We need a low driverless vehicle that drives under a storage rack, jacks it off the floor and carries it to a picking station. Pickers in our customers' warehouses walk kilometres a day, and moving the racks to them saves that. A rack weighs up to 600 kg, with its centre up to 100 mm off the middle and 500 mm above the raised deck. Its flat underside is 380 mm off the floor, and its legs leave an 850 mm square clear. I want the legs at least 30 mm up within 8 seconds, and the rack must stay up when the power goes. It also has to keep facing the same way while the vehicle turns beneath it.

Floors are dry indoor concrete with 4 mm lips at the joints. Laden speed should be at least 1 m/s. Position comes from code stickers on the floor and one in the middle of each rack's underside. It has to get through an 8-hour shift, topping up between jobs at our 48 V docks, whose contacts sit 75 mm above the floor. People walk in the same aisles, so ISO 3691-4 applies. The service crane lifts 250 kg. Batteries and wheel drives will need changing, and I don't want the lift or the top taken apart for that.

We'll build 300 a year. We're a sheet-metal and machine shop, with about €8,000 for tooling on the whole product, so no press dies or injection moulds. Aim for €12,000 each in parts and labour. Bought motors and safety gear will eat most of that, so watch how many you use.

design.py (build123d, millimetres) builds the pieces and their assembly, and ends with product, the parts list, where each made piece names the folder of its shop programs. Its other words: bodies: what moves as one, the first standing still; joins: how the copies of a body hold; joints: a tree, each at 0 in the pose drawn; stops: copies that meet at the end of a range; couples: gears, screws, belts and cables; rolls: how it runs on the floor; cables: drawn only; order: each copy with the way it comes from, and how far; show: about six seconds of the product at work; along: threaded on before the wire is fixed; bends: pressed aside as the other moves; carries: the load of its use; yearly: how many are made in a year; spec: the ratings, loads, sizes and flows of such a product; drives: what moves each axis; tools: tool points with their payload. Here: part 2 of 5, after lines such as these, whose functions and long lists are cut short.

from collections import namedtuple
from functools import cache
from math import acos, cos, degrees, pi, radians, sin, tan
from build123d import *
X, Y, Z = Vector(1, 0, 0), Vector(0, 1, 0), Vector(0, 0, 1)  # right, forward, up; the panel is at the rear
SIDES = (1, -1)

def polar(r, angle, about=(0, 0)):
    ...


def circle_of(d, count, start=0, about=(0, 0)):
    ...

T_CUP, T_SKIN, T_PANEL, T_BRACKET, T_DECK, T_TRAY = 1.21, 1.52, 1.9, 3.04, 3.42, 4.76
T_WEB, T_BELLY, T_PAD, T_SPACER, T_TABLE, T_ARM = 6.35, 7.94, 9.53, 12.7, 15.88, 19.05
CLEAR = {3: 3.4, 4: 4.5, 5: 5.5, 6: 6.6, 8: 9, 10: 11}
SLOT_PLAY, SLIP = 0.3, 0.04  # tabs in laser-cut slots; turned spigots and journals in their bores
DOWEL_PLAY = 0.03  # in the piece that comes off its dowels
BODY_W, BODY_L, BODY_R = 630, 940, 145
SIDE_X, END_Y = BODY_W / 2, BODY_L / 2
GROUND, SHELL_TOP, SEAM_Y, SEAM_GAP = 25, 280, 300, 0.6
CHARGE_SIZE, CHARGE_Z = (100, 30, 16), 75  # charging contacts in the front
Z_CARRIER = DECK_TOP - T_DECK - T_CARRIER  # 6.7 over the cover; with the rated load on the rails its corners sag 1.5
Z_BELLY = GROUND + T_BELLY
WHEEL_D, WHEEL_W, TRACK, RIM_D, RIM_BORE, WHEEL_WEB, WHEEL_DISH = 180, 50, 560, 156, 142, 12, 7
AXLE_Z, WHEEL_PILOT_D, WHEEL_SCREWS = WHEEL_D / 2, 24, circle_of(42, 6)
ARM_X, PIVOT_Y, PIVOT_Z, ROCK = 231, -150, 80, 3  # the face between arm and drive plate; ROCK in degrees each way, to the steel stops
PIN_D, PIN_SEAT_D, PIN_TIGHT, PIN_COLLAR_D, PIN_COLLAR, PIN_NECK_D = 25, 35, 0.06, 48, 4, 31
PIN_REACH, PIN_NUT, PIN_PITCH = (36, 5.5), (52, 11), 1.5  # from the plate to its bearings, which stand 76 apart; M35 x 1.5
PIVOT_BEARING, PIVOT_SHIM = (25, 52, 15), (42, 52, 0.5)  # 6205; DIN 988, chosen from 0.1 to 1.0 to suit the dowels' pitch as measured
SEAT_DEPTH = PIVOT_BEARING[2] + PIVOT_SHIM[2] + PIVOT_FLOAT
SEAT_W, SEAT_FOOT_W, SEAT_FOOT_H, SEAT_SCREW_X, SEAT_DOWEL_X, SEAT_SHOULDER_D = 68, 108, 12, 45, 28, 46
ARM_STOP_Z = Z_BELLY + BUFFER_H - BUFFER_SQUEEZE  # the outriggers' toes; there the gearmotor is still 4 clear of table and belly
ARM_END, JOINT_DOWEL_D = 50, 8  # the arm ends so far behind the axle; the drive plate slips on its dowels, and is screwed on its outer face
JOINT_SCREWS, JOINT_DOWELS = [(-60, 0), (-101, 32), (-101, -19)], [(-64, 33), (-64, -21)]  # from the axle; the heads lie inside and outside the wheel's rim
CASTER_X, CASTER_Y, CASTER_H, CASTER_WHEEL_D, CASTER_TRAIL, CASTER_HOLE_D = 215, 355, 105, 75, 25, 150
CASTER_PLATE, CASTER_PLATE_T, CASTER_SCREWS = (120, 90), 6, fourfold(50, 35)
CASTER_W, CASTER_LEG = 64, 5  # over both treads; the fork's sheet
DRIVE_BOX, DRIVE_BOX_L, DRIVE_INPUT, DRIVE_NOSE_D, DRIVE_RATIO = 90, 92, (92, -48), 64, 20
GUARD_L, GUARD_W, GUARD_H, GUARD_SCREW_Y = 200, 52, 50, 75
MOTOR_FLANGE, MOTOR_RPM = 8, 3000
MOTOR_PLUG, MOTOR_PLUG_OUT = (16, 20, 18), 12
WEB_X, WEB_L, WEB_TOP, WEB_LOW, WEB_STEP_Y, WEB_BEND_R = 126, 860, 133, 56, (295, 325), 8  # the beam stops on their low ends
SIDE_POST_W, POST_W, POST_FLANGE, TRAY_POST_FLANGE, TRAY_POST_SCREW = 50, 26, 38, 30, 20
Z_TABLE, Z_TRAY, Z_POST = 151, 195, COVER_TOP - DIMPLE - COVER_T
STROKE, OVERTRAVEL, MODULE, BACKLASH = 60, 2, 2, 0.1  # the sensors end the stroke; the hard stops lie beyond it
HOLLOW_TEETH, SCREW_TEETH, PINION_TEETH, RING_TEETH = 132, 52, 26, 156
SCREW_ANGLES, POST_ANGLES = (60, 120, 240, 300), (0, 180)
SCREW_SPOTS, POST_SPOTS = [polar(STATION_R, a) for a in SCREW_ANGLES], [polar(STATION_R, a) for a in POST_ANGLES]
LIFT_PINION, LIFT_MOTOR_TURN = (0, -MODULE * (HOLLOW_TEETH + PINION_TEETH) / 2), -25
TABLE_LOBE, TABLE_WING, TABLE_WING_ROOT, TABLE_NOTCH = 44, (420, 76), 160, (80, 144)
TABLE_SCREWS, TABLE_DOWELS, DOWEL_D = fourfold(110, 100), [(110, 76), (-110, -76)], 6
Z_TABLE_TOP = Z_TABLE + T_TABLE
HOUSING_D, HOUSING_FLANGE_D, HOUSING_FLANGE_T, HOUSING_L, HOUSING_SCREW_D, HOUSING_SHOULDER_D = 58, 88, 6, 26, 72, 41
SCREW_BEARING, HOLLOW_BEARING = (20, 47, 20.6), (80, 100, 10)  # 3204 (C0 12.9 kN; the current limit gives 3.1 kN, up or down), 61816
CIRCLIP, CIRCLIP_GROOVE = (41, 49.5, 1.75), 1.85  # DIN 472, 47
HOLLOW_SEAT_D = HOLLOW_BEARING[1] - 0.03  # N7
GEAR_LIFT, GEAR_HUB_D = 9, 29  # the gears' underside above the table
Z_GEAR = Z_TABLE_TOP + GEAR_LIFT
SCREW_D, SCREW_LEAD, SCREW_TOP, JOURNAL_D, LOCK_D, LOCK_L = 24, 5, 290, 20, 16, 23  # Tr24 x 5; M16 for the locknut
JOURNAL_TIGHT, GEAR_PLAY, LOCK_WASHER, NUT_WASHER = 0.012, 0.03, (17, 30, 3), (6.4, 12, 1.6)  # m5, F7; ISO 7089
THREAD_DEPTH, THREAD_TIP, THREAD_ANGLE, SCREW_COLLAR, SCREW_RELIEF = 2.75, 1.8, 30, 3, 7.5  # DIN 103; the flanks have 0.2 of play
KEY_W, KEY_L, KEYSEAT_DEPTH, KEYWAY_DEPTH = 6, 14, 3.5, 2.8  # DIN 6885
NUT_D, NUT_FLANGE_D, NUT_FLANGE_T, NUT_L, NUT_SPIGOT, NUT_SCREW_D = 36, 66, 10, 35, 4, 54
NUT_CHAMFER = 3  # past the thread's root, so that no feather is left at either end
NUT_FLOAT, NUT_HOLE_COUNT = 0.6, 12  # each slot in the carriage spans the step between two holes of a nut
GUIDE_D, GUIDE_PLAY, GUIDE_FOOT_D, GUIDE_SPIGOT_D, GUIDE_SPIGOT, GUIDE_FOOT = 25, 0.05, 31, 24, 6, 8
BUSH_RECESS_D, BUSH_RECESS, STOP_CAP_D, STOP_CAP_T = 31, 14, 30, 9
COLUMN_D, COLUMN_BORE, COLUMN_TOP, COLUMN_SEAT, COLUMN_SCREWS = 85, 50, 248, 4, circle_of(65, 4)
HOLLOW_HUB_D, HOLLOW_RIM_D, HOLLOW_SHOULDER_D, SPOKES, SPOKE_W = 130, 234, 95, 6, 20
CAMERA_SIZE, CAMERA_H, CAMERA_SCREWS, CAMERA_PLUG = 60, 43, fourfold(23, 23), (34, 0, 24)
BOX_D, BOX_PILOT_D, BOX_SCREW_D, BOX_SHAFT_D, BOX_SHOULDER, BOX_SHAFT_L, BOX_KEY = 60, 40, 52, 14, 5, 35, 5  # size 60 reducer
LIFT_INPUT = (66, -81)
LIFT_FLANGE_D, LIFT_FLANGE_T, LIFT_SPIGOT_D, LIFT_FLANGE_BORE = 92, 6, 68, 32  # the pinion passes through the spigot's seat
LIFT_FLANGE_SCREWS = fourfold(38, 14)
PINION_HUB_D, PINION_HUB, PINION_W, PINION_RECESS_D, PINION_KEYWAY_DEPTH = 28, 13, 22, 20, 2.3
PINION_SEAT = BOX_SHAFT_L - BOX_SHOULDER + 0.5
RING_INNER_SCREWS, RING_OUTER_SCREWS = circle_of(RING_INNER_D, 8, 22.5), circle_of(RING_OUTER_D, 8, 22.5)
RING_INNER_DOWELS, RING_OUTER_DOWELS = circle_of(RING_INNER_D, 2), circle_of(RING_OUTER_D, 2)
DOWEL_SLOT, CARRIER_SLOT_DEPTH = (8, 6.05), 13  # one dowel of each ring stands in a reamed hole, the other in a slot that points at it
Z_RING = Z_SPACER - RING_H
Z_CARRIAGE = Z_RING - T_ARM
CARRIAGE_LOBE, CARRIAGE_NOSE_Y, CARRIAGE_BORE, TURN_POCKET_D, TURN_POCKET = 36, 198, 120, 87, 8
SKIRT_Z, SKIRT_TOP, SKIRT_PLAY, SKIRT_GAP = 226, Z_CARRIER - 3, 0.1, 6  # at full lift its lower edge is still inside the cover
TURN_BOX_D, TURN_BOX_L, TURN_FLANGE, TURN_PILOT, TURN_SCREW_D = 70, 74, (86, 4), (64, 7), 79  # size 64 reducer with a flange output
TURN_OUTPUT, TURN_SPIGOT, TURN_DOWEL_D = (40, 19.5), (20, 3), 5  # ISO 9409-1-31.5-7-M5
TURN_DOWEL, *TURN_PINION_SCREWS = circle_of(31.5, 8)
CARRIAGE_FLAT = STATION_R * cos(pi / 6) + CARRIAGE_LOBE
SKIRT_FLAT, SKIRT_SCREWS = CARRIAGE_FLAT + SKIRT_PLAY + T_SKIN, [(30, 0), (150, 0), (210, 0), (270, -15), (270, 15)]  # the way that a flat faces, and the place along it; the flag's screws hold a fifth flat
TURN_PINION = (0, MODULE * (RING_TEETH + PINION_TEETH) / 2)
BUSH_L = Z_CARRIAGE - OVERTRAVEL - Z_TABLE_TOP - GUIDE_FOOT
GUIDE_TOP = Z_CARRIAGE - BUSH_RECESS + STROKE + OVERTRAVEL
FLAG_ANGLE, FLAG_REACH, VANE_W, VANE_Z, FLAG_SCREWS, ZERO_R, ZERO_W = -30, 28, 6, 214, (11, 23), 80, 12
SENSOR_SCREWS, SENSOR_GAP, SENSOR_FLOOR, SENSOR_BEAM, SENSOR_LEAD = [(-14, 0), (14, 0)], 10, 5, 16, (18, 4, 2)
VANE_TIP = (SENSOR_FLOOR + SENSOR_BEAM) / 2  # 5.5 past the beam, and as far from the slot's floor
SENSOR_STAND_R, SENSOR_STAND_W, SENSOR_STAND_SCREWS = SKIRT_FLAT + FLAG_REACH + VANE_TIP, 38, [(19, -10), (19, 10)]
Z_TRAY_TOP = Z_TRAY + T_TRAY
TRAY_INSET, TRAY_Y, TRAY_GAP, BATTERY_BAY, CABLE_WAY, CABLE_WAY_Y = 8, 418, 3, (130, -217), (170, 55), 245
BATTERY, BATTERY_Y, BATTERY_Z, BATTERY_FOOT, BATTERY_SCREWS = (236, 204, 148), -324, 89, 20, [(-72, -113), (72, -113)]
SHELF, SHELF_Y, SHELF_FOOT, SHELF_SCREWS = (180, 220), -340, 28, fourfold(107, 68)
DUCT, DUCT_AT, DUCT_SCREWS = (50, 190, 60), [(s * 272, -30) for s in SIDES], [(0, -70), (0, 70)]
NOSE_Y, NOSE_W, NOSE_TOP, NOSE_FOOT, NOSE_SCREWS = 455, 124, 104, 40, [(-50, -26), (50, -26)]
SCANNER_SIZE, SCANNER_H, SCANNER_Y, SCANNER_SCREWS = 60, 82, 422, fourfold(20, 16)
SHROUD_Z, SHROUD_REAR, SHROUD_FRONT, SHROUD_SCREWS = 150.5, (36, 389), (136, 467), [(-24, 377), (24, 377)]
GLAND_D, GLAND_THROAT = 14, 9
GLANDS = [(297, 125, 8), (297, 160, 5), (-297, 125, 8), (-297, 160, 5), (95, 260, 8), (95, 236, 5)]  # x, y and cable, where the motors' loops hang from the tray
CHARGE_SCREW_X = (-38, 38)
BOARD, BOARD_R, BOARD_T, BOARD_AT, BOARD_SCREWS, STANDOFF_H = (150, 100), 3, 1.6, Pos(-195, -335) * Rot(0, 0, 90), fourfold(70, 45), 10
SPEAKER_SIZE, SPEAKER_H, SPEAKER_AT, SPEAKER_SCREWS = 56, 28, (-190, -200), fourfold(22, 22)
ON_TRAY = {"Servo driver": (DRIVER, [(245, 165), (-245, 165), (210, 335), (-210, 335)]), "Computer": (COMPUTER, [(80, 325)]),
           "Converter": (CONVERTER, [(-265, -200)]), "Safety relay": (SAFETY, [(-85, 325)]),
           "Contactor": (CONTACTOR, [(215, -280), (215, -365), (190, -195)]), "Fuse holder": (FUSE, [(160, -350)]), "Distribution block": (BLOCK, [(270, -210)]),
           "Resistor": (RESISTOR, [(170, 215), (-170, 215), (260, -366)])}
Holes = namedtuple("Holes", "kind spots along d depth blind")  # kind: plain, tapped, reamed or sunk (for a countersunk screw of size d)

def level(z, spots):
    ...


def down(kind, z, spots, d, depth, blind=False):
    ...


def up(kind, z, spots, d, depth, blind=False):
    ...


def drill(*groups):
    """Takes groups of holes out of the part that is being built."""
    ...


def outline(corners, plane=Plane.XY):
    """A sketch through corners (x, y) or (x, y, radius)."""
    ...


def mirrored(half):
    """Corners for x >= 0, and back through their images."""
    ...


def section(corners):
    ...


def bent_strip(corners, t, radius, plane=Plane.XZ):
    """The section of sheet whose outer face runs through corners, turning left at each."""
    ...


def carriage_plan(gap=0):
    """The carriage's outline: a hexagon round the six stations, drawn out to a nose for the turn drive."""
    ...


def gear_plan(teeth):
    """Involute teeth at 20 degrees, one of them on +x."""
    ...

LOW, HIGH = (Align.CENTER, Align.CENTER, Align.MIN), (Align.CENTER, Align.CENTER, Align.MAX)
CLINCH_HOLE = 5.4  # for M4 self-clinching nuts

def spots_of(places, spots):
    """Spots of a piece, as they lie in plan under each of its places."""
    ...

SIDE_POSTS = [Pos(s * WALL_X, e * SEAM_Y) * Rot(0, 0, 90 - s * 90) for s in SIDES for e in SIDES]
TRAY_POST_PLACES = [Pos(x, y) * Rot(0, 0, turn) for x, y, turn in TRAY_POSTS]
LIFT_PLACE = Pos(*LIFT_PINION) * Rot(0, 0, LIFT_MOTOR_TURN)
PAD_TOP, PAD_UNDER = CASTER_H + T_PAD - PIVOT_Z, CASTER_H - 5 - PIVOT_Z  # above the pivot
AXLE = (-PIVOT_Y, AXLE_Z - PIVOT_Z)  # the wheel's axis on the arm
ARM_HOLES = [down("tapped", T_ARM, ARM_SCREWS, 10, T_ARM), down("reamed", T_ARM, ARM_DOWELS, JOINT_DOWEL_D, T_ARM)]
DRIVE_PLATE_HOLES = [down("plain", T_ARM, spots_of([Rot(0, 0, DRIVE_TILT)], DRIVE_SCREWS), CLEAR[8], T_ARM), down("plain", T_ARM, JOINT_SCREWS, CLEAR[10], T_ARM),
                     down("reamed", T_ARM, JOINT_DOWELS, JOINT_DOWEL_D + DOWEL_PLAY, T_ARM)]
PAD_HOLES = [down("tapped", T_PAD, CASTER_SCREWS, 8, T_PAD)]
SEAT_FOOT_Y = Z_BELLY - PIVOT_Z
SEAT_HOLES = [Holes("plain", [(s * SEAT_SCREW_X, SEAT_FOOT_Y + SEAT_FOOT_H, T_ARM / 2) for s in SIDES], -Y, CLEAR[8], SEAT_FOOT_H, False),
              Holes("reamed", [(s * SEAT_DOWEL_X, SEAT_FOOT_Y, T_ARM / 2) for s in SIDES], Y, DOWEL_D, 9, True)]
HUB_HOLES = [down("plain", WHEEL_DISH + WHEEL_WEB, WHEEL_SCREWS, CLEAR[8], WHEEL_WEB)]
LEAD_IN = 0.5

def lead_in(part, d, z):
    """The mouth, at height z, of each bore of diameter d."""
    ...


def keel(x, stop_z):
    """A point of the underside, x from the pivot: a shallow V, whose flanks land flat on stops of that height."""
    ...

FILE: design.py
def make_rocker_arm():
    """About its pivot: the drive plate in front, the caster's pad behind."""
    end, top = AXLE[0] - ARM_END, AXLE[1] + DRIVE_BOX / 2
    pad_front, pad_rear = (-CASTER_Y - PIVOT_Y + s * CASTER_PLATE[1] / 2 for s in SIDES)
    with BuildPart() as arm:
        with BuildSketch():
            add(outline([(*keel(-end - 4, ARM_STOP_Z), 6), keel(0, ARM_STOP_Z), (*keel(end, ARM_STOP_Z), 3), (end, top, 6), (32, top, 20), (10, 34, 20), (-70, 34, 40),
                         (pad_front + 15, 60, 40), (pad_rear + 25, 60, 20), (pad_rear + 5, 48, 10), (pad_rear + 5, PAD_TOP),
                         (pad_front + 0.2, PAD_TOP), (pad_front + 0.2, PAD_UNDER), (pad_front + 22, PAD_UNDER, 10)]))
            Circle(PIN_SEAT_D / 2, mode=Mode.SUBTRACT)
        extrude(amount=T_ARM)
        chamfer([edge for z in (0, T_ARM) for edge in lead_in(arm, PIN_SEAT_D, z)], LEAD_IN)
        drill(*ARM_HOLES)
    return arm.part


def make_drive_plate():
    """About the axle. With side panel and wheel off, three screws free it, and it comes out sideways with the gearmotor."""
    half, rear, low = DRIVE_BOX / 2, JOINT_SCREWS[2][0] - 13, JOINT_SCREWS[2][1] - 13
    with BuildPart() as plate:
        with BuildSketch():
            add(outline([(rear, low, 10), (-half - 12, low, 10), (-half, -half, 10), (half + 3, 3 - half, 12), (half + 3, half, 12), (rear, half, 10)]))
            Circle(DRIVE_NOSE_D / 2, mode=Mode.SUBTRACT)
        extrude(amount=T_ARM)
        chamfer([edge for z in (0, T_ARM) for edge in lead_in(plate, DRIVE_NOSE_D, z)], LEAD_IN)
        drill(*DRIVE_PLATE_HOLES)
    return plate.part


BEAM_HOLES = [down("plain", T_ARM, [(s * 110, 30) for s in SIDES], CLEAR[8], T_ARM)]  # for clamping it while it is bored


def make_front_beam():
    """Its flanks lie on the roll springs, and stop on the long webs."""
    pad_in, pad_out = CASTER_X - CASTER_PLATE[0] / 2 - 0.2, CASTER_X + CASTER_PLATE[0] / 2 - 10
    with BuildPart() as beam:
        with BuildSketch():
            add(outline(mirrored([(24, -32, 30), (*keel(56, WEB_LOW), 30), (*keel(WEB_X + 12, WEB_LOW), 4), (pad_in - 9, PAD_UNDER, 5), (pad_in, PAD_UNDER), (pad_in, PAD_TOP), (pad_out, PAD_TOP),
                                  (pad_out, 48, 8), (230, 60, 30), (135, 60, 40), (60, 34, 40)])))
            Circle(PIN_SEAT_D / 2, mode=Mode.SUBTRACT)
        extrude(amount=T_ARM)
        chamfer(lead_in(beam, PIN_SEAT_D, T_ARM), LEAD_IN)
        drill(*BEAM_HOLES)
    return beam.part


def make_caster_pad():
    with BuildPart() as pad:
        with BuildSketch():
            RectangleRounded(*CASTER_PLATE, 8)
        extrude(amount=T_PAD)
        drill(*PAD_HOLES)
    return pad.part


PIN_JOURNAL_R, PIN_SEAT_R, PIN_SHOULDERS = PIN_D / 2 + 0.004, (PIN_SEAT_D + PIN_TIGHT) / 2, (-T_ARM / 2 - PIN_REACH[0], T_ARM / 2 + PIN_REACH[1])  # ground: k6, u6
PIN_ENDS, PIN_RELIEF = (PIN_SHOULDERS[0] - PIVOT_BEARING[2], PIN_SHOULDERS[1] + PIVOT_BEARING[2]), (-T_ARM / 2 - 2, -T_ARM / 2 + 1)
PIN_THREAD_END, PIN_RELIEF_D = -T_ARM / 2 - PIN_NUT[1] - 3, PIN_SEAT_D - 2.3
PIN_SECTION = [(0, PIN_ENDS[0]), (PIN_JOURNAL_R, PIN_ENDS[0], 1), (PIN_JOURNAL_R, PIN_SHOULDERS[0]), (PIN_NECK_D / 2, PIN_SHOULDERS[0]), (PIN_NECK_D / 2, PIN_THREAD_END),
               (PIN_SEAT_D / 2, PIN_THREAD_END, 1), (PIN_SEAT_D / 2, PIN_RELIEF[0]), (PIN_RELIEF_D / 2, PIN_RELIEF[0]), (PIN_RELIEF_D / 2, PIN_RELIEF[1]),
               (PIN_SEAT_R, PIN_RELIEF[1]), (PIN_SEAT_R, T_ARM / 2), (PIN_COLLAR_D / 2, T_ARM / 2), (PIN_COLLAR_D / 2, T_ARM / 2 + PIN_COLLAR, 0.5),
               (PIN_NECK_D / 2, T_ARM / 2 + PIN_COLLAR), (PIN_NECK_D / 2, PIN_SHOULDERS[1]), (PIN_JOURNAL_R, PIN_SHOULDERS[1]), (PIN_JOURNAL_R, PIN_ENDS[1], 1), (0, PIN_ENDS[1])]


def make_pivot_pin():
    """Pressed into its plate, which a nut clamps against the collar."""
    with BuildPart() as pin:
        revolve(section(PIN_SECTION), Axis.Z)
    return pin.part


def make_bearing_seat():
    """Dowel holes and pocket are measured from the same face, so that the plate's thickness doesn't count."""
    foot = SEAT_FOOT_Y + SEAT_FOOT_H
    with BuildPart() as seat:
        with BuildSketch():
            add(outline(mirrored([(SEAT_FOOT_W / 2, SEAT_FOOT_Y), (SEAT_FOOT_W / 2, foot, 1.5), (SEAT_W / 2, foot, 3), (SEAT_W / 2, SEAT_W / 2, 16)])))
            Circle(SEAT_SHOULDER_D / 2, mode=Mode.SUBTRACT)
        extrude(amount=T_ARM)
        with Locations((0, 0, T_ARM)):
            Cylinder(PIVOT_BEARING[1] / 2, SEAT_DEPTH, align=HIGH, mode=Mode.SUBTRACT)
        chamfer(lead_in(seat, PIVOT_BEARING[1], T_ARM), LEAD_IN)
        drill(*SEAT_HOLES)
    return seat.part


HUB_SECTION = [(WHEEL_PILOT_D / 2, WHEEL_DISH, 0.5), (RIM_BORE / 2, WHEEL_DISH, 2), (RIM_BORE / 2, 0, 1), (RIM_D / 2, 0), (RIM_D / 2, WHEEL_W),
               (RIM_BORE / 2, WHEEL_W, 1), (RIM_BORE / 2, WHEEL_DISH + WHEEL_WEB, 3), (WHEEL_PILOT_D / 2, WHEEL_DISH + WHEEL_WEB, 0.5)]


def make_wheel_hub():
    with BuildPart() as hub:
        revolve(section(HUB_SECTION), Axis.Z)
        drill(*HUB_HOLES)
    return hub.part


def make_tyre():
    with BuildPart() as tyre:
        revolve(outline([(RIM_D / 2, 0), (WHEEL_D / 2, 0, 4), (WHEEL_D / 2, WHEEL_W, 4), (RIM_D / 2, WHEEL_W)], Plane.XZ), Axis.Z)
    return tyre.part


GUARD_SCREWS = [(0, -GUARD_SCREW_Y), (0, GUARD_SCREW_Y)]


def make_wheel_guard():
    y = GUARD_L / 2
    with BuildPart() as guard:
        extrude(bent_strip([(y, -GUARD_H), (y, 0), (-y, 0), (-y, -GUARD_H)], T_SKIN, T_SKIN, Plane.YZ), GUARD_W / 2, both=True)
        drill(down("plain", 0, GUARD_SCREWS, CLEAR[4], T_SKIN))
    return guard.part


# ================================================================ lift
SCREW_STATIONS = [Pos(*spot) * Rot(0, 0, a) for spot, a in zip(SCREW_SPOTS, SCREW_ANGLES)]
POST_STATIONS = [Pos(*spot) * Rot(0, 0, a) for spot, a in zip(POST_SPOTS, POST_ANGLES)]
HOUSING_SCREWS, NUT_SCREWS = circle_of(HOUSING_SCREW_D, 3), circle_of(NUT_SCREW_D, 3)
BOX_SCREWS, TURN_SCREWS = circle_of(BOX_SCREW_D, 4, 45), circle_of(TURN_SCREW_D, 8, 22.5)
TURN_BOX_SCREWS = spots_of([Pos(*TURN_PINION)], TURN_SCREWS)
TABLE_HOLES = [down("plain", T_TABLE, TABLE_SCREWS, CLEAR[6], T_TABLE), down("reamed", T_TABLE, TABLE_DOWELS, DOWEL_D, T_TABLE),
               down("tapped", T_TABLE, spots_of(SCREW_STATIONS, HOUSING_SCREWS), 5, T_TABLE), up("tapped", 0, spots_of([LIFT_PLACE], LIFT_FLANGE_SCREWS), 5, T_TABLE),
               up("sunk", 0, COLUMN_SCREWS, 5, T_TABLE - COLUMN_SEAT), up("tapped", 0, CAMERA_SCREWS, 4, T_TABLE - COLUMN_SEAT),
               up("sunk", 0, POST_SPOTS, 10, T_TABLE - GUIDE_SPIGOT)]
TABLE_BORES = [(SCREW_SPOTS, HOUSING_D, T_TABLE), ([LIFT_PINION], LIFT_SPIGOT_D, T_TABLE), ([(0, 0)], HOLLOW_BEARING[0], COLUMN_SEAT), (POST_SPOTS, GUIDE_SPIGOT_D, GUIDE_SPIGOT)]


def make_lift_table():
    x, y = SCREW_SPOTS[0][0] + TABLE_LOBE, SCREW_SPOTS[0][1] + TABLE_LOBE
    (wing_x, wing_y), (notch_x, notch_y) = (v / 2 for v in TABLE_WING), (TABLE_NOTCH[0] / 2, TABLE_NOTCH[1])
    with BuildPart() as table:
        with BuildSketch():
            add(outline(mirrored([(x, -y, TABLE_LOBE), (x, -TABLE_WING_ROOT / 2, 40), (wing_x, -wing_y, 25), (wing_x, wing_y, 25), (x, TABLE_WING_ROOT / 2, 40), (x, y, TABLE_LOBE),
                                  (notch_x, y, 10), (notch_x, notch_y, 10)])))
            with Locations((0, 88)):
                SlotOverall(110, 44, mode=Mode.SUBTRACT)
        extrude(amount=T_TABLE)
        for spots, d, depth in TABLE_BORES:
            with Locations(level(T_TABLE, spots)):
                Cylinder(d / 2, depth, align=HIGH, mode=Mode.SUBTRACT)
            chamfer(lead_in(table, d, T_TABLE), LEAD_IN)
        drill(*TABLE_HOLES)
    return table.part


LIFT_SPIGOT_R, LIFT_NECK_R, LIFT_PILOT_DEPTH = (LIFT_SPIGOT_D - SLIP) / 2, BOX_D / 2 + 0.5, 4
LIFT_FLANGE_SECTION = [(LIFT_NECK_R, -LIFT_FLANGE_T, 0.5), (LIFT_FLANGE_D / 2, -LIFT_FLANGE_T, 0.5), (LIFT_FLANGE_D / 2, 0, 0.5), (LIFT_SPIGOT_R, 0), (LIFT_SPIGOT_R, T_TABLE, 0.8),
                       (LIFT_FLANGE_BORE / 2, T_TABLE, 0.5), (LIFT_FLANGE_BORE / 2, LIFT_PILOT_DEPTH), (BOX_PILOT_D / 2, LIFT_PILOT_DEPTH), (BOX_PILOT_D / 2, 0, 0.5), (LIFT_NECK_R, 0)]
LIFT_FLANGE_HOLES = [down("sunk", T_TABLE, BOX_SCREWS, 5, T_TABLE), up("plain", -LIFT_FLANGE_T, LIFT_FLANGE_SCREWS, CLEAR[5], LIFT_FLANGE_T)]


def make_lift_flange():
    """Screwed under the table, so that motor, reducer and pinion drop out through the hatch as one; z = 0 is the table's underside."""
    with BuildPart() as flange:
        revolve(section(LIFT_FLANGE_SECTION), Axis.Z)
        drill(*LIFT_FLANGE_HOLES)
    return flange.part


SCREW_SEAT_R = SCREW_BEARING[1] / 2  # H7; housings stand with z = 0 on the table, level with their bearing's top
HOUSING_SECTION = [(HOUSING_SHOULDER_D / 2, -HOUSING_L, 0.5), ((HOUSING_D - SLIP) / 2, -HOUSING_L, 0.8), ((HOUSING_D - SLIP) / 2, 0), (HOUSING_FLANGE_D / 2, 0),
                   (HOUSING_FLANGE_D / 2, HOUSING_FLANGE_T, 0.5), (SCREW_SEAT_R, HOUSING_FLANGE_T, 0.8), (SCREW_SEAT_R, CIRCLIP_GROOVE), (CIRCLIP[1] / 2, CIRCLIP_GROOVE),
                   (CIRCLIP[1] / 2, 0), (SCREW_SEAT_R, 0), (SCREW_SEAT_R, -SCREW_BEARING[2]), (HOUSING_SHOULDER_D / 2, -SCREW_BEARING[2])]
HOUSING_HOLES = [down("sunk", HOUSING_FLANGE_T, HOUSING_SCREWS, 5, HOUSING_FLANGE_T)]


def make_bearing_housing():
    with BuildPart() as housing:
        revolve(section(HOUSING_SECTION), Axis.Z)
        drill(*HOUSING_HOLES)
    return housing.part


# Screws stand with z = 0 under their gear. The locknut, at 60 N m, clamps washer, inner ring and gear against the screw's collar.
JOURNAL_R, JOURNAL_END, SCREW_END = (JOURNAL_D + JOURNAL_TIGHT) / 2, 0.5 - GEAR_LIFT - SCREW_BEARING[2], SCREW_TOP - Z_GEAR
LOCK_END, LOCK_RELIEF, CENTRE_D = -GEAR_LIFT - SCREW_BEARING[2] - LOCK_WASHER[2] - LOCK_L, 3.5, 3.15
RELIEF_D, RELIEF_Z, NUT_CORE_D, SCREW_TURN = SCREW_D - 2 * THREAD_DEPTH - 0.3, T_TABLE + SCREW_COLLAR, SCREW_D - SCREW_LEAD, 180 / SCREW_TEETH
NUT_GROOVE_Z = (Z_GEAR - Z_CARRIAGE + SCREW_LEAD * (0.5 - SCREW_TURN / 360)) % SCREW_LEAD  # the screw's groove crosses +x at z = 0
SCREW_SECTION = [(0, LOCK_END), (LOCK_D / 2, LOCK_END, 1.5), (LOCK_D / 2, JOURNAL_END - LOCK_RELIEF), (LOCK_D / 2 - 1.5, JOURNAL_END - LOCK_RELIEF), (LOCK_D / 2 - 1.5, JOURNAL_END),
                 (JOURNAL_R, JOURNAL_END, 0.5), (JOURNAL_R, T_TABLE), (SCREW_D / 2, T_TABLE), (SCREW_D / 2, RELIEF_Z),
                 (RELIEF_D / 2, RELIEF_Z), (RELIEF_D / 2, RELIEF_Z + SCREW_RELIEF), (SCREW_D / 2, RELIEF_Z + SCREW_RELIEF), (SCREW_D / 2, SCREW_END, 2), (0, SCREW_END)]
KEYSEAT = Plane((JOURNAL_D / 2 - KEYSEAT_DEPTH, 0, T_TABLE / 2 - 0.5), x_dir=Z, z_dir=X)


def cut_thread(root, way, z, turns):
    """Takes turns of a trapezoidal groove, which opens outward (1) or inward (-1) from its root radius, out of the part that is being built."""
    deep = THREAD_DEPTH + 0.3
    half = THREAD_TIP / 2 + deep * tan(radians(THREAD_ANGLE / 2))
    groove = outline([(root, -THREAD_TIP / 2), (root + way * deep, -half), (root + way * deep, half), (root, THREAD_TIP / 2)], Plane.XZ)
    turn = Solid.sweep(groove.face(), Wire([Edge.make_helix(SCREW_LEAD, SCREW_LEAD, root)]), is_frenet=True)
    for k in range(turns):
        add(Pos(0, 0, z + k * SCREW_LEAD) * turn, mode=Mode.SUBTRACT, clean=False)


def make_lift_screw():
    with BuildPart() as screw:
        revolve(section(SCREW_SECTION), Axis.Z)
        with Locations(Plane.XY.offset(LOCK_END), -Plane.XY.offset(SCREW_END)):
            Cone(CENTRE_D / 2, 0, CENTRE_D / 2 / tan(radians(30)), align=LOW, mode=Mode.SUBTRACT)
        with BuildSketch(KEYSEAT):
            SlotOverall(KEY_L, KEY_W)
        extrude(amount=KEY_W, mode=Mode.SUBTRACT)
        cut_thread(SCREW_D / 2 - THREAD_DEPTH, 1, 5 * SCREW_LEAD, 19)
    return screw.part


def gear_blank(teeth):
    return MODULE * (teeth + 2) / 2


SCREW_GEAR_SECTION = [((JOURNAL_D + GEAR_PLAY) / 2, -GEAR_LIFT, 0.5), (GEAR_HUB_D / 2, -GEAR_LIFT, 0.3), (GEAR_HUB_D / 2, 0), (gear_blank(SCREW_TEETH), 0),
                      (gear_blank(SCREW_TEETH), T_TABLE), ((JOURNAL_D + GEAR_PLAY) / 2, T_TABLE, 0.3)]


def make_screw_gear():
    """Its hub stands on the bearing's inner ring."""
    with BuildPart() as gear:
        revolve(section(SCREW_GEAR_SECTION), Axis.Z)
        extrude(gear_plan(SCREW_TEETH), T_TABLE, both=True, mode=Mode.INTERSECT)
        Box(JOURNAL_D / 2 + KEYWAY_DEPTH, KEY_W, 2 * T_TABLE, align=(Align.MIN, Align.CENTER, Align.CENTER), mode=Mode.SUBTRACT)
    return gear.part


def make_hollow_gear():
    with BuildPart() as gear:
        extrude(gear_plan(HOLLOW_TEETH), T_TABLE)
        with BuildSketch() as windows:
            Circle(HOLLOW_RIM_D / 2)
            Circle(HOLLOW_HUB_D / 2, mode=Mode.SUBTRACT)
            with PolarLocations(HOLLOW_RIM_D / 3, SPOKES):
                Rectangle(HOLLOW_RIM_D / 2, SPOKE_W, mode=Mode.SUBTRACT)
            fillet(windows.vertices(), 10)
            Circle(HOLLOW_SHOULDER_D / 2)
        extrude(amount=T_TABLE, mode=Mode.SUBTRACT)
        Cylinder(HOLLOW_SEAT_D / 2, HOLLOW_BEARING[2], align=LOW, mode=Mode.SUBTRACT)
        chamfer(lead_in(gear, HOLLOW_SEAT_D, 0), LEAD_IN)
    return gear.part


PINION_L = PINION_HUB + PINION_W
PINION_SECTION = [((BOX_SHAFT_D + SLIP / 2) / 2, 0, 0.4), (PINION_HUB_D / 2, 0, 0.5), (PINION_HUB_D / 2, PINION_HUB), (gear_blank(PINION_TEETH), PINION_HUB), (gear_blank(PINION_TEETH), PINION_L),
                  (PINION_RECESS_D / 2, PINION_L, 0.5), (PINION_RECESS_D / 2, PINION_SEAT), ((BOX_SHAFT_D + SLIP / 2) / 2, PINION_SEAT)]


def make_pinion():
    with BuildPart() as pinion:
        revolve(section(PINION_SECTION), Axis.Z)
        extrude(gear_plan(PINION_TEETH), PINION_L, mode=Mode.INTERSECT)
        Box(BOX_SHAFT_D / 2 + PINION_KEYWAY_DEPTH, BOX_KEY, PINION_L, align=(Align.MIN, Align.CENTER, Align.MIN), mode=Mode.SUBTRACT)
    return pinion.part


TURN_PINION_SECTION = [(0, -TURN_SPIGOT[1]), ((TURN_SPIGOT[0] - SLIP) / 2, -TURN_SPIGOT[1], 0.5), ((TURN_SPIGOT[0] - SLIP) / 2, 0),
                       (gear_blank(PINION_TEETH), 0), (gear_blank(PINION_TEETH), PINION_W), (0, PINION_W)]
TURN_PINION_HOLES = [down("plain", PINION_W, TURN_PINION_SCREWS, CLEAR[5], PINION_W), up("reamed", 0, [TURN_DOWEL], TURN_DOWEL_D, 7, blind=True)]


def make_turn_pinion():
    """Screwed on the reducer's output flange: 1.25 kN on its teeth at rated torque, 3.1 at peak."""
    with BuildPart() as pinion:
        revolve(section(TURN_PINION_SECTION), Axis.Z)
        extrude(gear_plan(PINION_TEETH), PINION_W, both=True, mode=Mode.INTERSECT)
        drill(*TURN_PINION_HOLES)
    return pinion.part


COLUMN_H, COLUMN_SHOULDER = COLUMN_TOP - Z_TABLE_TOP, GEAR_LIFT + HOLLOW_BEARING[2]
COLUMN_SECTION = [(COLUMN_BORE / 2, -COLUMN_SEAT, 0.5), ((HOLLOW_BEARING[0] - SLIP) / 2, -COLUMN_SEAT, 0.8), ((HOLLOW_BEARING[0] - SLIP) / 2, COLUMN_SHOULDER), (COLUMN_D / 2, COLUMN_SHOULDER),
                  (COLUMN_D / 2, COLUMN_H, 0.5), (COLUMN_BORE / 2, COLUMN_H, 0.5)]
COLUMN_HOLES = [up("tapped", -COLUMN_SEAT, COLUMN_SCREWS, 5, 12, blind=True), down("tapped", COLUMN_H, CAMERA_SCREWS, 4, 10, blind=True)]
COLUMN_RING_SECTION = [(HOLLOW_BEARING[0] / 2 + 0.1, 0, 0.5), (46, 0, 0.5), (46, GEAR_LIFT - 2), (COLUMN_D / 2, GEAR_LIFT - 2), (COLUMN_D / 2, GEAR_LIFT), (HOLLOW_BEARING[0] / 2 + 0.1, GEAR_LIFT, 0.3)]


def make_camera_column():
    """The hollow gear's journal; the upward camera stands on it."""
    with BuildPart() as column:
        revolve(section(COLUMN_SECTION), Axis.Z)
        drill(*COLUMN_HOLES)
    return column.part


def make_column_ring():
    with BuildPart() as ring:
        revolve(section(COLUMN_RING_SECTION), Axis.Z)
    return ring.part


GUIDE_H = GUIDE_TOP - Z_TABLE_TOP
GUIDE_SECTION = [(0, 0.5 - GUIDE_SPIGOT), ((GUIDE_SPIGOT_D - SLIP) / 2, 0.5 - GUIDE_SPIGOT, 0.8), ((GUIDE_SPIGOT_D - SLIP) / 2, 0), (GUIDE_FOOT_D / 2, 0), (GUIDE_FOOT_D / 2, GUIDE_FOOT),
                 ((GUIDE_D - GUIDE_PLAY) / 2, GUIDE_FOOT), ((GUIDE_D - GUIDE_PLAY) / 2, GUIDE_H, 1), (0, GUIDE_H)]
GUIDE_HOLES = [up("tapped", 0.5 - GUIDE_SPIGOT, [(0, 0)], 10, 18, blind=True), down("tapped", GUIDE_H, [(0, 0)], 10, 18, blind=True)]


def make_guide_post():
    with BuildPart() as guide:
        revolve(section(GUIDE_SECTION), Axis.Z)
        drill(*GUIDE_HOLES)
    return guide.part


CAP_SECTION = [(0, 0), (STOP_CAP_D / 2, 0, 0.3), (STOP_CAP_D / 2, STOP_CAP_T, 0.8), (0, STOP_CAP_T)]
CAP_HOLES = [down("sunk", STOP_CAP_T, [(0, 0)], 10, STOP_CAP_T)]


def make_stop_cap():
    """The upper hard stop; two of them bear the lift's force at its current limit."""
    with BuildPart() as cap:
        revolve(section(CAP_SECTION), Axis.Z)
        drill(*CAP_HOLES)
    return cap.part


def flanged(length, play):
    """The outside of a nut or bush, whose flange bears under the carriage at z = 0."""
    r, spigot = NUT_D / 2, (NUT_D - play) / 2
    return [(r, -length, 0.8), (r, -NUT_FLANGE_T), (NUT_FLANGE_D / 2, -NUT_FLANGE_T, 0.5), (NUT_FLANGE_D / 2, 0, 0.5), (spigot, 0), (spigot, NUT_SPIGOT, 0.8)]


NUT_SECTION = [(NUT_CORE_D / 2, -NUT_L, NUT_CHAMFER), *flanged(NUT_L, NUT_FLOAT), (NUT_CORE_D / 2, NUT_SPIGOT, NUT_CHAMFER)]
BUSH_SECTION = [(GUIDE_D / 2, -BUSH_L, 0.8), *flanged(BUSH_L, SLIP), (BUSH_RECESS_D / 2, NUT_SPIGOT), (BUSH_RECESS_D / 2, -BUSH_RECESS), (GUIDE_D / 2, -BUSH_RECESS, 0.3)]
NUT_HOLES, BUSH_HOLES = ([down("tapped", 0, circle_of(NUT_SCREW_D, count), 6, NUT_FLANGE_T)] for count in (NUT_HOLE_COUNT, len(NUT_SCREWS)))


def make_lift_nut():
    """Run down to a gauge block, and screwed on at whatever angle it then has."""
    with BuildPart() as nut:
        revolve(section(NUT_SECTION), Axis.Z)
        drill(*NUT_HOLES)
        cut_thread(NUT_CORE_D / 2 + THREAD_DEPTH, -1, NUT_GROOVE_Z - NUT_L - 2 * SCREW_LEAD, 11)
    return nut.part


def make_guide_bush():
    with BuildPart() as bush:
        revolve(section(BUSH_SECTION), Axis.Z)
        drill(*BUSH_HOLES)
    return bush.part


FLAG_PLACE = Rot(0, 0, FLAG_ANGLE) * Pos(SKIRT_FLAT, 0)
ZERO_PLACE = Pos(0, -ZERO_R) * Rot(0, 0, 90)
NUT_SLOT_ARC = 360 / NUT_HOLE_COUNT
Z_EDGE_SCREW = Z_CARRIAGE + T_ARM / 2


def edge_holes(kind, flat, z, places, d, depth, blind=False):
    """Level holes in the flats of carriage or skirt."""
    return [Holes(kind, level(z, spots_of([Rot(0, 0, angle)], [(flat, y)])), -Vector(polar(1, angle)), d, depth, blind) for angle, y in places]


FLAG_SPOTS = [(FLAG_ANGLE, y) for y in FLAG_SCREWS]

CARRIAGE_HOLES = [down("plain", T_ARM, spots_of(POST_STATIONS, NUT_SCREWS), CLEAR[6], T_ARM), down("tapped", T_ARM, RING_INNER_SCREWS, 8, T_ARM),
                  down("reamed", T_ARM, RING_INNER_DOWELS[:1], DOWEL_D + DOWEL_PLAY, T_ARM), down("tapped", T_ARM, TURN_BOX_SCREWS, 4, T_ARM - TURN_POCKET),
                  down("tapped", T_ARM, spots_of([ZERO_PLACE], SENSOR_SCREWS), 3, 8, blind=True),
                  *edge_holes("tapped", CARRIAGE_FLAT, T_ARM / 2, FLAG_SPOTS, 3, 8, blind=True), *edge_holes("tapped", CARRIAGE_FLAT, T_ARM / 2, SKIRT_SCREWS, 4, 10, blind=True)]
CARRIAGE_BORES = [(SCREW_SPOTS + POST_SPOTS, NUT_D, T_ARM), ([TURN_PINION], TURN_POCKET_D, TURN_POCKET), ([TURN_PINION], TURN_PILOT[0], T_ARM)]


def carriage_plate():
    with BuildPart() as plate:
        with BuildSketch():
            add(carriage_plan())
            Circle(CARRIAGE_BORE / 2, mode=Mode.SUBTRACT)
        extrude(amount=T_ARM)
    return plate.part


def make_carriage():
    """The bore above each nut and bush is its grease well."""
    with BuildPart() as carriage:
        add(carriage_plate())
        for spots, d, depth in CARRIAGE_BORES:
            with Locations(spots):
                Cylinder(d / 2, depth, align=LOW, mode=Mode.SUBTRACT)
        chamfer(lead_in(carriage, NUT_D, 0) + lead_in(carriage, TURN_POCKET_D, 0), LEAD_IN)
        slot = Edge.make_circle(NUT_SCREW_D / 2, start_angle=-NUT_SLOT_ARC / 2, end_angle=NUT_SLOT_ARC / 2)
        with BuildSketch():
            with Locations(SCREW_STATIONS):
                with PolarLocations(0, len(NUT_SCREWS)):
                    SlotArc(slot, CLEAR[6])
            with Locations(RING_INNER_DOWELS[1]):
                SlotOverall(*DOWEL_SLOT)
        extrude(amount=T_ARM, mode=Mode.SUBTRACT)
        drill(*CARRIAGE_HOLES)
    return carriage.part


def make_lift_flag():
    """Hangs on the skirt; its vane stands out along x."""
    screw_z, width = Z_EDGE_SCREW, FLAG_SCREWS[1] + 6
    with BuildPart() as flag:
        extrude(bent_strip([(0, width), (0, -T_SKIN / 2), (FLAG_REACH, -T_SKIN / 2)], T_SKIN, T_SKIN, Plane.XY.offset(VANE_Z)), VANE_W / 2, both=True)
        extrude(outline([(5, VANE_Z), (width, VANE_Z), (width, screw_z + 6, 3), (5, screw_z + 6, 3)], Plane.YZ), T_SKIN)
        drill(Holes("plain", [(0, y, screw_z) for y in FLAG_SCREWS], X, CLEAR[3], T_SKIN, False))
    return flag.part


def make_zero_flag():
    """Hangs under the deck, inside the slewing ring."""
    with BuildPart() as flag:
        extrude(bent_strip([(FLAG_SCREWS[1] + 6, 0), (-T_SKIN / 2, 0), (-T_SKIN / 2, Z_RING + VANE_TIP - Z_CARRIER)], T_SKIN, T_SKIN), ZERO_W / 2, both=True)
        drill(down("plain", 0, [(x, 0) for x in FLAG_SCREWS], CLEAR[3], T_SKIN))
    return flag.part


def make_skirt():
    """Rises with the carriage and, with the deck above it, shuts in ring gear, pinion, screws and posts at every height."""
    with BuildPart() as skirt:
        with BuildSketch(Plane.XY.offset(SKIRT_Z)):
            add(carriage_plan(SKIRT_PLAY + T_SKIN))
            add(carriage_plan(SKIRT_PLAY), mode=Mode.SUBTRACT)
            with Locations((0, -CARRIAGE_FLAT)):  # its seam
                Rectangle(2 * SEAM_GAP, 10, mode=Mode.SUBTRACT)
        extrude(amount=SKIRT_TOP - SKIRT_Z)
        drill(*edge_holes("plain", SKIRT_FLAT, Z_EDGE_SCREW, SKIRT_SCREWS, CLEAR[5], T_SKIN), *edge_holes("plain", SKIRT_FLAT, Z_EDGE_SCREW, FLAG_SPOTS, CLEAR[4], T_SKIN))
    return skirt.part


SENSOR_Z = [z - Z_TRAY_TOP for z in (VANE_Z - VANE_W / 2, VANE_Z + STROKE + VANE_W / 2)]  # the vane's edge meets a beam at each end of the stroke
SENSOR_STAND_PLACE = Rot(0, 0, FLAG_ANGLE) * Pos(SENSOR_STAND_R, 0)
SENSOR_STAND_HOLES = [Holes("tapped", [(0, y, z) for y, _ in SENSOR_SCREWS for z in SENSOR_Z], X, 3, T_BRACKET, False), down("plain", T_BRACKET, SENSOR_STAND_SCREWS, CLEAR[4], T_BRACKET)]


def make_sensor_stand():
    with BuildPart() as stand:
        extrude(bent_strip([(0, SENSOR_Z[1] + 6), (0, 0), (28, 0)], T_BRACKET, T_BRACKET), SENSOR_STAND_W / 2, both=True)
        drill(*SENSOR_STAND_HOLES)
    return stand.part


# ================================================================ carriers of the electrics
GUARD_PLACES = [Pos(s * TRACK / 2, 0) for s in SIDES]
UNIT_SCREWS = [spot for unit, places in ON_TRAY.values() for spot in spots_of([Pos(*p) for p in places], unit.screws)]
TRAY_SCREWS = spots_of(TRAY_POST_PLACES, [(-TRAY_POST_SCREW, 0)])
BOARD_SPOTS, SPEAKER_SPOTS = spots_of([BOARD_AT], BOARD_SCREWS), spots_of([Pos(*SPEAKER_AT)], SPEAKER_SCREWS)
STAND_SPOTS, GUARD_SPOTS = spots_of([SENSOR_STAND_PLACE], SENSOR_STAND_SCREWS), spots_of(GUARD_PLACES, GUARD_SCREWS) + SHROUD_SCREWS
DUCT_SPOTS = spots_of([Pos(*at) for at in DUCT_AT], DUCT_SCREWS)
TRAY_HOLES = [down("tapped", T_TRAY, UNIT_SCREWS + SPEAKER_SPOTS + STAND_SPOTS + GUARD_SPOTS + DUCT_SPOTS, 4, T_TRAY), down("tapped", T_TRAY, BOARD_SPOTS, 3, T_TRAY)]


def make_tray():
    """Carries the electrics, and covers the lift's gears."""
    with BuildPart() as tray:
        with BuildSketch():
            RectangleRounded(BODY_W - 2 * TRAY_INSET, BODY_L - 2 * TRAY_INSET, BODY_R - TRAY_INSET)
            Rectangle(BODY_W, 2 * TRAY_Y, mode=Mode.INTERSECT)
            add(outline(mirrored([(SHROUD_FRONT[0] + 4, TRAY_Y), (SHROUD_FRONT[0] + 4, END_Y - TRAY_INSET, 5)])))  # the shroud's roof
            for spots, d in ((SCREW_SPOTS + POST_SPOTS, NUT_D), ([(0, 0)], COLUMN_D), ([TURN_PINION], TURN_FLANGE[0])):
                with Locations(spots):
                    Circle(d / 2 + TRAY_GAP, mode=Mode.SUBTRACT)
            with Locations((0, BATTERY_BAY[1])):
                RectangleRounded(2 * BATTERY_BAY[0], END_Y, 3, align=(Align.CENTER, Align.MAX), mode=Mode.SUBTRACT)
            with Locations(SIDE_POSTS):  # it passes the posts' flanges
                RectangleRounded(2 * POST_FLANGE + 6, SIDE_POST_W + 8, 3, mode=Mode.SUBTRACT)
            with Locations([(s * SIDE_X, 205) for s in SIDES]):  # ways for cables
                RectangleRounded(56, 44, 8, mode=Mode.SUBTRACT)
            for x, y, _ in GLANDS:  # open to the nearest edge, so that no plug has to pass
                with Locations(Pos(x, y) * Rot(0, 0, 0 if x > CABLE_WAY[0] else 180)):
                    Circle(GLAND_D / 2, mode=Mode.SUBTRACT)
                    Rectangle(GLAND_D, GLAND_THROAT, align=(Align.MIN, Align.CENTER), mode=Mode.SUBTRACT)
            with Locations((0, CABLE_WAY_Y)):
                RectangleRounded(*CABLE_WAY, 5, mode=Mode.SUBTRACT)
            with Locations(SPEAKER_AT):
                Circle(SPEAKER_SIZE / 2 - 6, mode=Mode.SUBTRACT)
            with Locations(TRAY_SCREWS):
                Circle(CLEAR[6] / 2, mode=Mode.SUBTRACT)
        extrude(amount=T_TRAY)
        drill(*TRAY_HOLES)
    return tray.part


def make_scanner_shroud():
    """With the tray above it, it shuts the scanner's window off from the inside."""
    rear, front, h = Vector(SHROUD_REAR), Vector(SHROUD_FRONT), Z_TRAY - SHROUD_Z
    along, bend = (front - rear).normalized(), 2 * T_SKIN
    with BuildPart() as shroud:
        extrude(outline(mirrored([SHROUD_REAR, SHROUD_FRONT])), T_SKIN)
        wing = bent_strip([(-2, 0), (bend, 0), (bend, h - 1)], T_SKIN, T_SKIN, Plane(front - along * 4, x_dir=along.cross(Z), z_dir=-along))
        extrude(wing, (front - rear).length - 8, dir=-along)
        mirror(about=Plane.YZ)
        back = Plane((0, rear.Y, 0), x_dir=-Y, z_dir=-X)
        extrude(bent_strip([(-2, 0), (bend, 0), (bend, h / 2)], T_SKIN, T_SKIN, back), rear.X - 4, both=True)
        extrude(bent_strip([(20, h), (T_SKIN, h), (T_SKIN, h / 2)], T_SKIN, T_SKIN, back), rear.X - 4, both=True)
        drill(down("plain", T_SKIN, [(0, SCANNER_Y)], SCANNER_SIZE - 2, T_SKIN), down("plain", h, SHROUD_SCREWS, CLEAR[4], T_SKIN))
    return shroud.part


NOSE_H, NOSE_CABLE_D = NOSE_TOP - Z_BELLY, 36


def make_nose_bracket():
    """Holds the charging contacts on its front and the scanner on its top."""
    shelf, charge_z = NOSE_Y - SCANNER_Y + SCANNER_SIZE / 2 - 4, CHARGE_Z - Z_BELLY
    with BuildPart() as bracket:
        extrude(bent_strip([(-NOSE_FOOT, 0), (0, 0), (0, NOSE_H), (-shelf, NOSE_H)], T_BRACKET, T_BRACKET, Plane.YZ), NOSE_W / 2, both=True)
        with Locations([(s * NOSE_W / 2, 0, NOSE_H - 10) for s in SIDES]):  # the shelf is only as wide as the scanner
            Box(NOSE_W - SCANNER_SIZE, 2 * shelf, 10, align=LOW, mode=Mode.SUBTRACT)
        with BuildSketch(Plane.XZ):
            with Locations((0, charge_z)):
                SlotOverall(NOSE_CABLE_D, 16)
        extrude(amount=T_BRACKET, mode=Mode.SUBTRACT)
        drill(down("plain", T_BRACKET, NOSE_SCREWS, CLEAR[6], T_BRACKET), down("plain", NOSE_H, spots_of([Pos(0, SCANNER_Y - NOSE_Y)], SCANNER_SCREWS), CLEAR[4], T_BRACKET),
              Holes("plain", [(x, 0, charge_z) for x in CHARGE_SCREW_X], -Y, CLEAR[5], T_BRACKET, False))
    return bracket.part


SHELF_H = BATTERY_Z - Z_BELLY
SHELF_HOLES = [down("plain", T_BRACKET, SHELF_SCREWS, CLEAR[6], T_BRACKET), down("tapped", SHELF_H, spots_of([Pos(0, BATTERY_Y - SHELF_Y)], BATTERY_SCREWS), 6, T_BRACKET)]


def make_battery_shelf():
    """Holds the pack level with the panel's opening, so that it slides out to the rear."""
    x, foot = SHELF[0] / 2, SHELF[0] / 2 + SHELF_FOOT
    with BuildPart() as shelf:
        extrude(bent_strip([(x, SHELF_H / 2), (x, SHELF_H), (0, SHELF_H)], T_BRACKET, T_BRACKET), SHELF[1] / 2, both=True)
        extrude(bent_strip([(x - T_BRACKET, SHELF_H / 2), (x - T_BRACKET, 0), (foot, 0)], T_BRACKET, T_BRACKET), SHELF[1] / 2, both=True)
        mirror(about=Plane.YZ)
        with BuildSketch(Plane.XY.offset(SHELF_H)):
            RectangleRounded(SHELF[0] - 60, SHELF[1] - 60, 15)
        extrude(amount=-T_BRACKET, mode=Mode.SUBTRACT)
        drill(*SHELF_HOLES)
    return shelf.part


def make_io_board():
    with BuildPart() as board:
        with BuildSketch():
            RectangleRounded(*BOARD, BOARD_R)
            with Locations(BOARD_SCREWS):
                Circle(1.6, mode=Mode.SUBTRACT)
        extrude(amount=BOARD_T)
    return board.part


# ================================================================ bought parts
@cache
def make_screw(standard, d, length):
    """Cap (ISO4762), button (ISO7380) and countersunk (ISO10642) socket screws."""
    r, tip = d / 2, [(0, -length), (d / 2, -length, min(0.12 * d, 0.6))]
    if standard == "ISO4762":
        head_r, top = {3: 5.5, 4: 7, 5: 8.5, 6: 10, 8: 13, 10: 16}[d] / 2, d
        head = [(r, 0), (head_r, 0), (head_r, top, 0.08 * d)]
    elif standard == "ISO7380":
        head_r, top = {3: 5.7, 4: 7.6, 5: 9.5, 6: 10.5}[d] / 2, 0.55 * d
        head = [(r, 0), (head_r, 0), (head_r, 0.15 * top), (0.9 * head_r, 0.4 * top), (0.7 * head_r, 0.75 * top), (0.45 * head_r, top)]
    else:
        top, head = 0, [(r, -0.62 * d), (1.12 * d, 0)]
    with BuildPart() as screw:
        revolve(section([*tip, *head, (0, top)]), Axis.Z)
        with BuildSketch(Plane.XY.offset(top)):
            RegularPolygon(d * (0.4 if standard == "ISO4762" else 0.3), 6, major_radius=False)
        extrude(amount=-0.45 * d, mode=Mode.SUBTRACT)
    return screw.part


def make_ring(bore, outside, width):
    """Washers and the like."""
    with BuildPart() as ring:
        Cylinder(outside / 2, width, align=LOW)
        Hole(bore / 2)
    return ring.part


def make_nut(d, flats, height, collar=0):
    with BuildPart() as nut:
        with BuildSketch():
            RegularPolygon(flats / 2, 6, major_radius=False)
        extrude(amount=height)
        revolve(section([(0, 0), (0.58 * flats, 0, min(0.08 * flats, height / 4)), (0.58 * flats, height, min(0.08 * flats, height / 4)), (0, height)]), Axis.Z, mode=Mode.INTERSECT)
        if collar:
            Cylinder(0.46 * flats, height + collar, align=LOW)
        Hole(d / 2)
    return nut.part


def make_pin(d, length, edge=0.6):
    """Dowels and magnets."""
    with BuildPart() as pin:
        revolve(section([(0, 0), (d / 2, 0, edge), (d / 2, length, edge), (0, length)]), Axis.Z)
    return pin.part


def make_pivot_nut():
    d, h = PIN_NUT
    with BuildPart() as nut:
        revolve(section([(PIN_SEAT_D / 2, 0), (d / 2, 0, 1), (d / 2, h, 2), (PIN_SEAT_D / 2, h)]), Axis.Z)
        with PolarLocations(d / 2, 4):
            Box(4, 5, h, align=LOW, mode=Mode.SUBTRACT)
    return nut.part


def make_circlip():
    with BuildPart() as clip:
        add(make_ring(*CIRCLIP))
        with Locations((CIRCLIP[1] / 2, 0)):
            Box(CIRCLIP[1] / 2, 12, CIRCLIP[2], align=LOW, mode=Mode.SUBTRACT)
    return clip.part


DUCT_WALL = 1.5


def make_duct():
    w, l, h = DUCT
    with BuildPart() as duct:
        Box(w, l, h, align=LOW)
        with Locations((0, 0, DUCT_WALL)):
            Box(w - 2 * DUCT_WALL, l, h, align=LOW, mode=Mode.SUBTRACT)
        with Locations((0, 0, 12)):
            with GridLocations(0, 20, 1, 9):
                Box(w, 8, h, align=LOW, mode=Mode.SUBTRACT)
        drill(down("plain", DUCT_WALL, DUCT_SCREWS, CLEAR[4], DUCT_WALL))
    return duct.part


def make_clinch_nut():
    with BuildPart() as nut:
        Cylinder(3.95, 2, align=LOW)
        Cylinder(CLINCH_HOLE / 2, 0.9, align=HIGH)
        Hole(2)
    return nut.part


def make_standoff():
    with BuildPart() as standoff:
        with BuildSketch():
            RegularPolygon(2.75, 6, major_radius=False)
        extrude(amount=STANDOFF_H)
        Cylinder(1.5, T_TRAY, align=HIGH)
        drill(down("plain", STANDOFF_H, [(0, 0)], 3, 7))
    return standoff.part


def make_grommet(cable, hole, wall):
    bore, r, lip = cable / 2 + 0.1, hole / 2, hole / 2 + 1.2
    with BuildPart() as grommet:
        revolve(section([(bore, -1.2), (r, -1.2), (lip, 0), (r, 0), (r, wall), (lip, wall), (lip, wall + 1.2, 0.4), (bore, wall + 1.2)]), Axis.Z)
    return grommet.part


def make_key():
    with BuildPart() as key:
        with BuildSketch():
            SlotOverall(KEY_L, KEY_W)
        extrude(amount=KEY_W)
    return key.part


def raceway(bearing, play=0):
    """The groove in the inner ring's land, upward; the balls run in it, and hold the rings together."""
    bore, outside, w = bearing
    r, deep = bore / 2 + 0.16 * (outside - bore) + play, 0.04 * (outside - bore)
    return [(r, w / 2 - 2 * deep), (r - deep, w / 2 - deep), (r - deep, w / 2 + deep), (r, w / 2 + 2 * deep)]


def make_inner_ring(bearing):
    bore, _, w = bearing
    groove = raceway(bearing)
    with BuildPart() as ring:
        revolve(section([(bore / 2, 0), (groove[0][0], 0), *groove, (groove[0][0], w), (bore / 2, w)]), Axis.Z)
    return ring.part


def make_outer_ring(bearing):
    """With its balls and seals."""
    bore, outside, w = bearing
    balls, land = raceway(bearing, 0.05), outside / 2 - 0.16 * (outside - bore)
    r = balls[0][0]
    with BuildPart() as ring:
        revolve(section([(r, 0.3), (land, 0.3), (land, 0), (outside / 2, 0), (outside / 2, w), (land, w), (land, w - 0.3), (r, w - 0.3), *reversed(balls)]), Axis.Z)
    return ring.part


def make_buffer(d, height, stud):
    with BuildPart() as buffer:
        Cylinder(d / 2, height, align=LOW)
        Cylinder(stud / 2, T_BELLY - 1, align=HIGH)
    return buffer.part


CASTER_AXLE = Plane((0, -CASTER_TRAIL, CASTER_WHEEL_D / 2 - CASTER_H), x_dir=Y, z_dir=X)  # casters hang from z = 0


def make_caster_plate():
    with BuildPart() as plate:
        with BuildSketch():
            RectangleRounded(*CASTER_PLATE, 8)
        extrude(amount=-CASTER_PLATE_T)
        Cylinder(42, 15, align=HIGH)
        Cylinder(10, 23, align=HIGH)
        with Locations((0, 0, -22)):
            Cylinder(14, 3, align=HIGH)
        drill(down("plain", 0, CASTER_SCREWS, CLEAR[8], CASTER_PLATE_T))
    return plate.part


def make_caster_fork():
    y, z, outer = CASTER_AXLE.origin.Y, CASTER_AXLE.origin.Z, CASTER_W / 2 + 1 + CASTER_LEG
    with BuildPart() as fork:
        with Locations((0, 0, -15)):
            Cylinder(44, 6.95, align=HIGH)
        Hole(10.05)
        for x in (-outer, outer - CASTER_LEG):
            extrude(outline([(20, -20), (-20, -20), (y - 14, z + 6, 10), (y - 8, z - 12, 8), (y + 10, z - 12, 8)], Plane.YZ.offset(x)), CASTER_LEG)
        with Locations(CASTER_AXLE):
            Cylinder(6, 2 * outer)
        with BuildSketch(CASTER_AXLE.offset(outer), CASTER_AXLE.offset(-outer - 4)):
            RegularPolygon(9, 6)
        extrude(amount=4)
    return fork.part


def make_caster_wheels():
    r, side = CASTER_WHEEL_D / 2, CASTER_W / 2
    with BuildPart() as wheels:
        revolve(section([(6.05, 0), (12, 0), (12, 2), (r, 2, 2), (r, side, 2), (r - 9, side), (r - 9, side - 3), (12, side - 3), (12, side + 0.9), (6.05, side + 0.9)]), Axis.Z)
        mirror(about=Plane.XY)
    return wheels.part


def motor_plugs(motor):
    """Where the cables leave, along +x."""
    return {"power": (motor.size / 2 + MOTOR_PLUG_OUT, 0, 48 - motor.length), "encoder": (motor.size / 2 + MOTOR_PLUG_OUT, 0, 16 - motor.length)}


def motor_screws(motor):
    return circle_of(motor.circle, 4, 45)


def make_motor(motor):
    """Flange on z = 0; behind it stator, brake and encoder cap."""
    size, brake, cap = motor.size, motor.length - 66, motor.length - 30
    with BuildPart() as case:
        with BuildSketch():
            RectangleRounded(size, size, 4)
        extrude(amount=-MOTOR_FLANGE)
        for start, end, width in ((MOTOR_FLANGE, brake, size), (brake, brake + 1, size - 2), (brake + 1, cap, size), (cap, motor.length, size - 6)):
            with BuildSketch(Plane.XY.offset(-start)):
                Rectangle(width, width)
                with Locations(circle_of(motor.circle + 10, 4, 45)):
                    Circle(motor.screw + 7, mode=Mode.SUBTRACT)
            extrude(amount=start - end)
        Cylinder(motor.pilot / 2, 3, align=LOW)
        for x, y, z in motor_plugs(motor).values():
            with Locations((x, y, z)):
                Box(*MOTOR_PLUG, align=(Align.MAX, Align.CENTER, Align.CENTER))
        drill(down("plain", 0, motor_screws(motor), CLEAR[motor.screw], MOTOR_FLANGE), down("plain", 3, [(0, 0)], motor.shaft + 0.1, cap + 3.05))
        with Locations((0, 0, -15.95)):
            Cylinder(0.3 * size + 0.5, brake - 23.9, align=HIGH, mode=Mode.SUBTRACT)
    return case.part


def make_rotor(motor):
    with BuildPart() as rotor:
        Cylinder(motor.shaft / 2, motor.length - 30, align=HIGH)
        with Locations((0, 0, -16)):
            Cylinder(0.3 * motor.size, motor.length - 90, align=HIGH)
        Cylinder(motor.shaft / 2, motor.shaft_l, align=LOW)
        with Locations((0, 0, motor.shaft_l - 2)):  # its key
            Box(motor.shaft / 2 + 2, 5, 20, align=(Align.MIN, Align.CENTER, Align.MAX))
    return rotor.part


def input_section(motor, length, play=0):
    """A reducer's input, about the motor's axis from its flange: coupling hub and pinion shaft."""
    hub, step = motor.shaft / 2 + 8 + play, motor.shaft_l + 4 + play
    return section([(0, 4 - play), (hub, 4 - play), (hub, step), (5 + play, step), (5 + play, length + play), (0, length + play)])


def make_reducer_input(motor, length):
    with BuildPart() as hub:
        revolve(input_section(motor, length), Axis.Z)
        Cylinder(motor.shaft / 2, motor.shaft_l + 1, align=LOW, mode=Mode.SUBTRACT)
        Box(motor.shaft / 2 + 2.3, 5, motor.shaft_l, align=(Align.MIN, Align.CENTER, Align.MIN), mode=Mode.SUBTRACT)
    return hub.part


def motor_adapter(motor, neck):
    """A reducer's flange for its motor, on z = 0, and the neck behind it."""
    with BuildPart() as adapter:
        with BuildSketch():
            RectangleRounded(motor.size, motor.size, 4)
        extrude(amount=16)
        Cylinder(motor.size / 2 - 3, neck, align=LOW)
        drill(up("plain", 0, motor_screws(motor), motor.screw, 16), up("plain", 0, [(0, 0)], motor.pilot, 3.5))
    return adapter.part


def input_room(motor, length):
    with BuildPart() as room:
        revolve(input_section(motor, length, 0.05), Axis.Z)
        Cylinder(motor.shaft / 2 + 4, 5, align=LOW)
    return room.part


# Reducers lie with their mounting face on z = 0 and their output toward +z.
DRIVE_MOTOR_AT = Plane((0, *DRIVE_INPUT), x_dir=Z, z_dir=-Y).location
LIFT_MOTOR_AT = Plane((0, *LIFT_INPUT), x_dir=Z, z_dir=-Y).location
TURN_MOTOR_AT = Plane((0, 0, -TURN_BOX_L), x_dir=Y, z_dir=Z).location
CORE_R, TURN_CORE, LIFT_CORE = 20, 28, 96  # the outputs inside their cases
DRIVE_REACH, LIFT_REACH, TURN_REACH = DRIVE_INPUT[0] - CORE_R - 1, LIFT_INPUT[0] - CORE_R - 1, TURN_BOX_L - TURN_CORE + 5
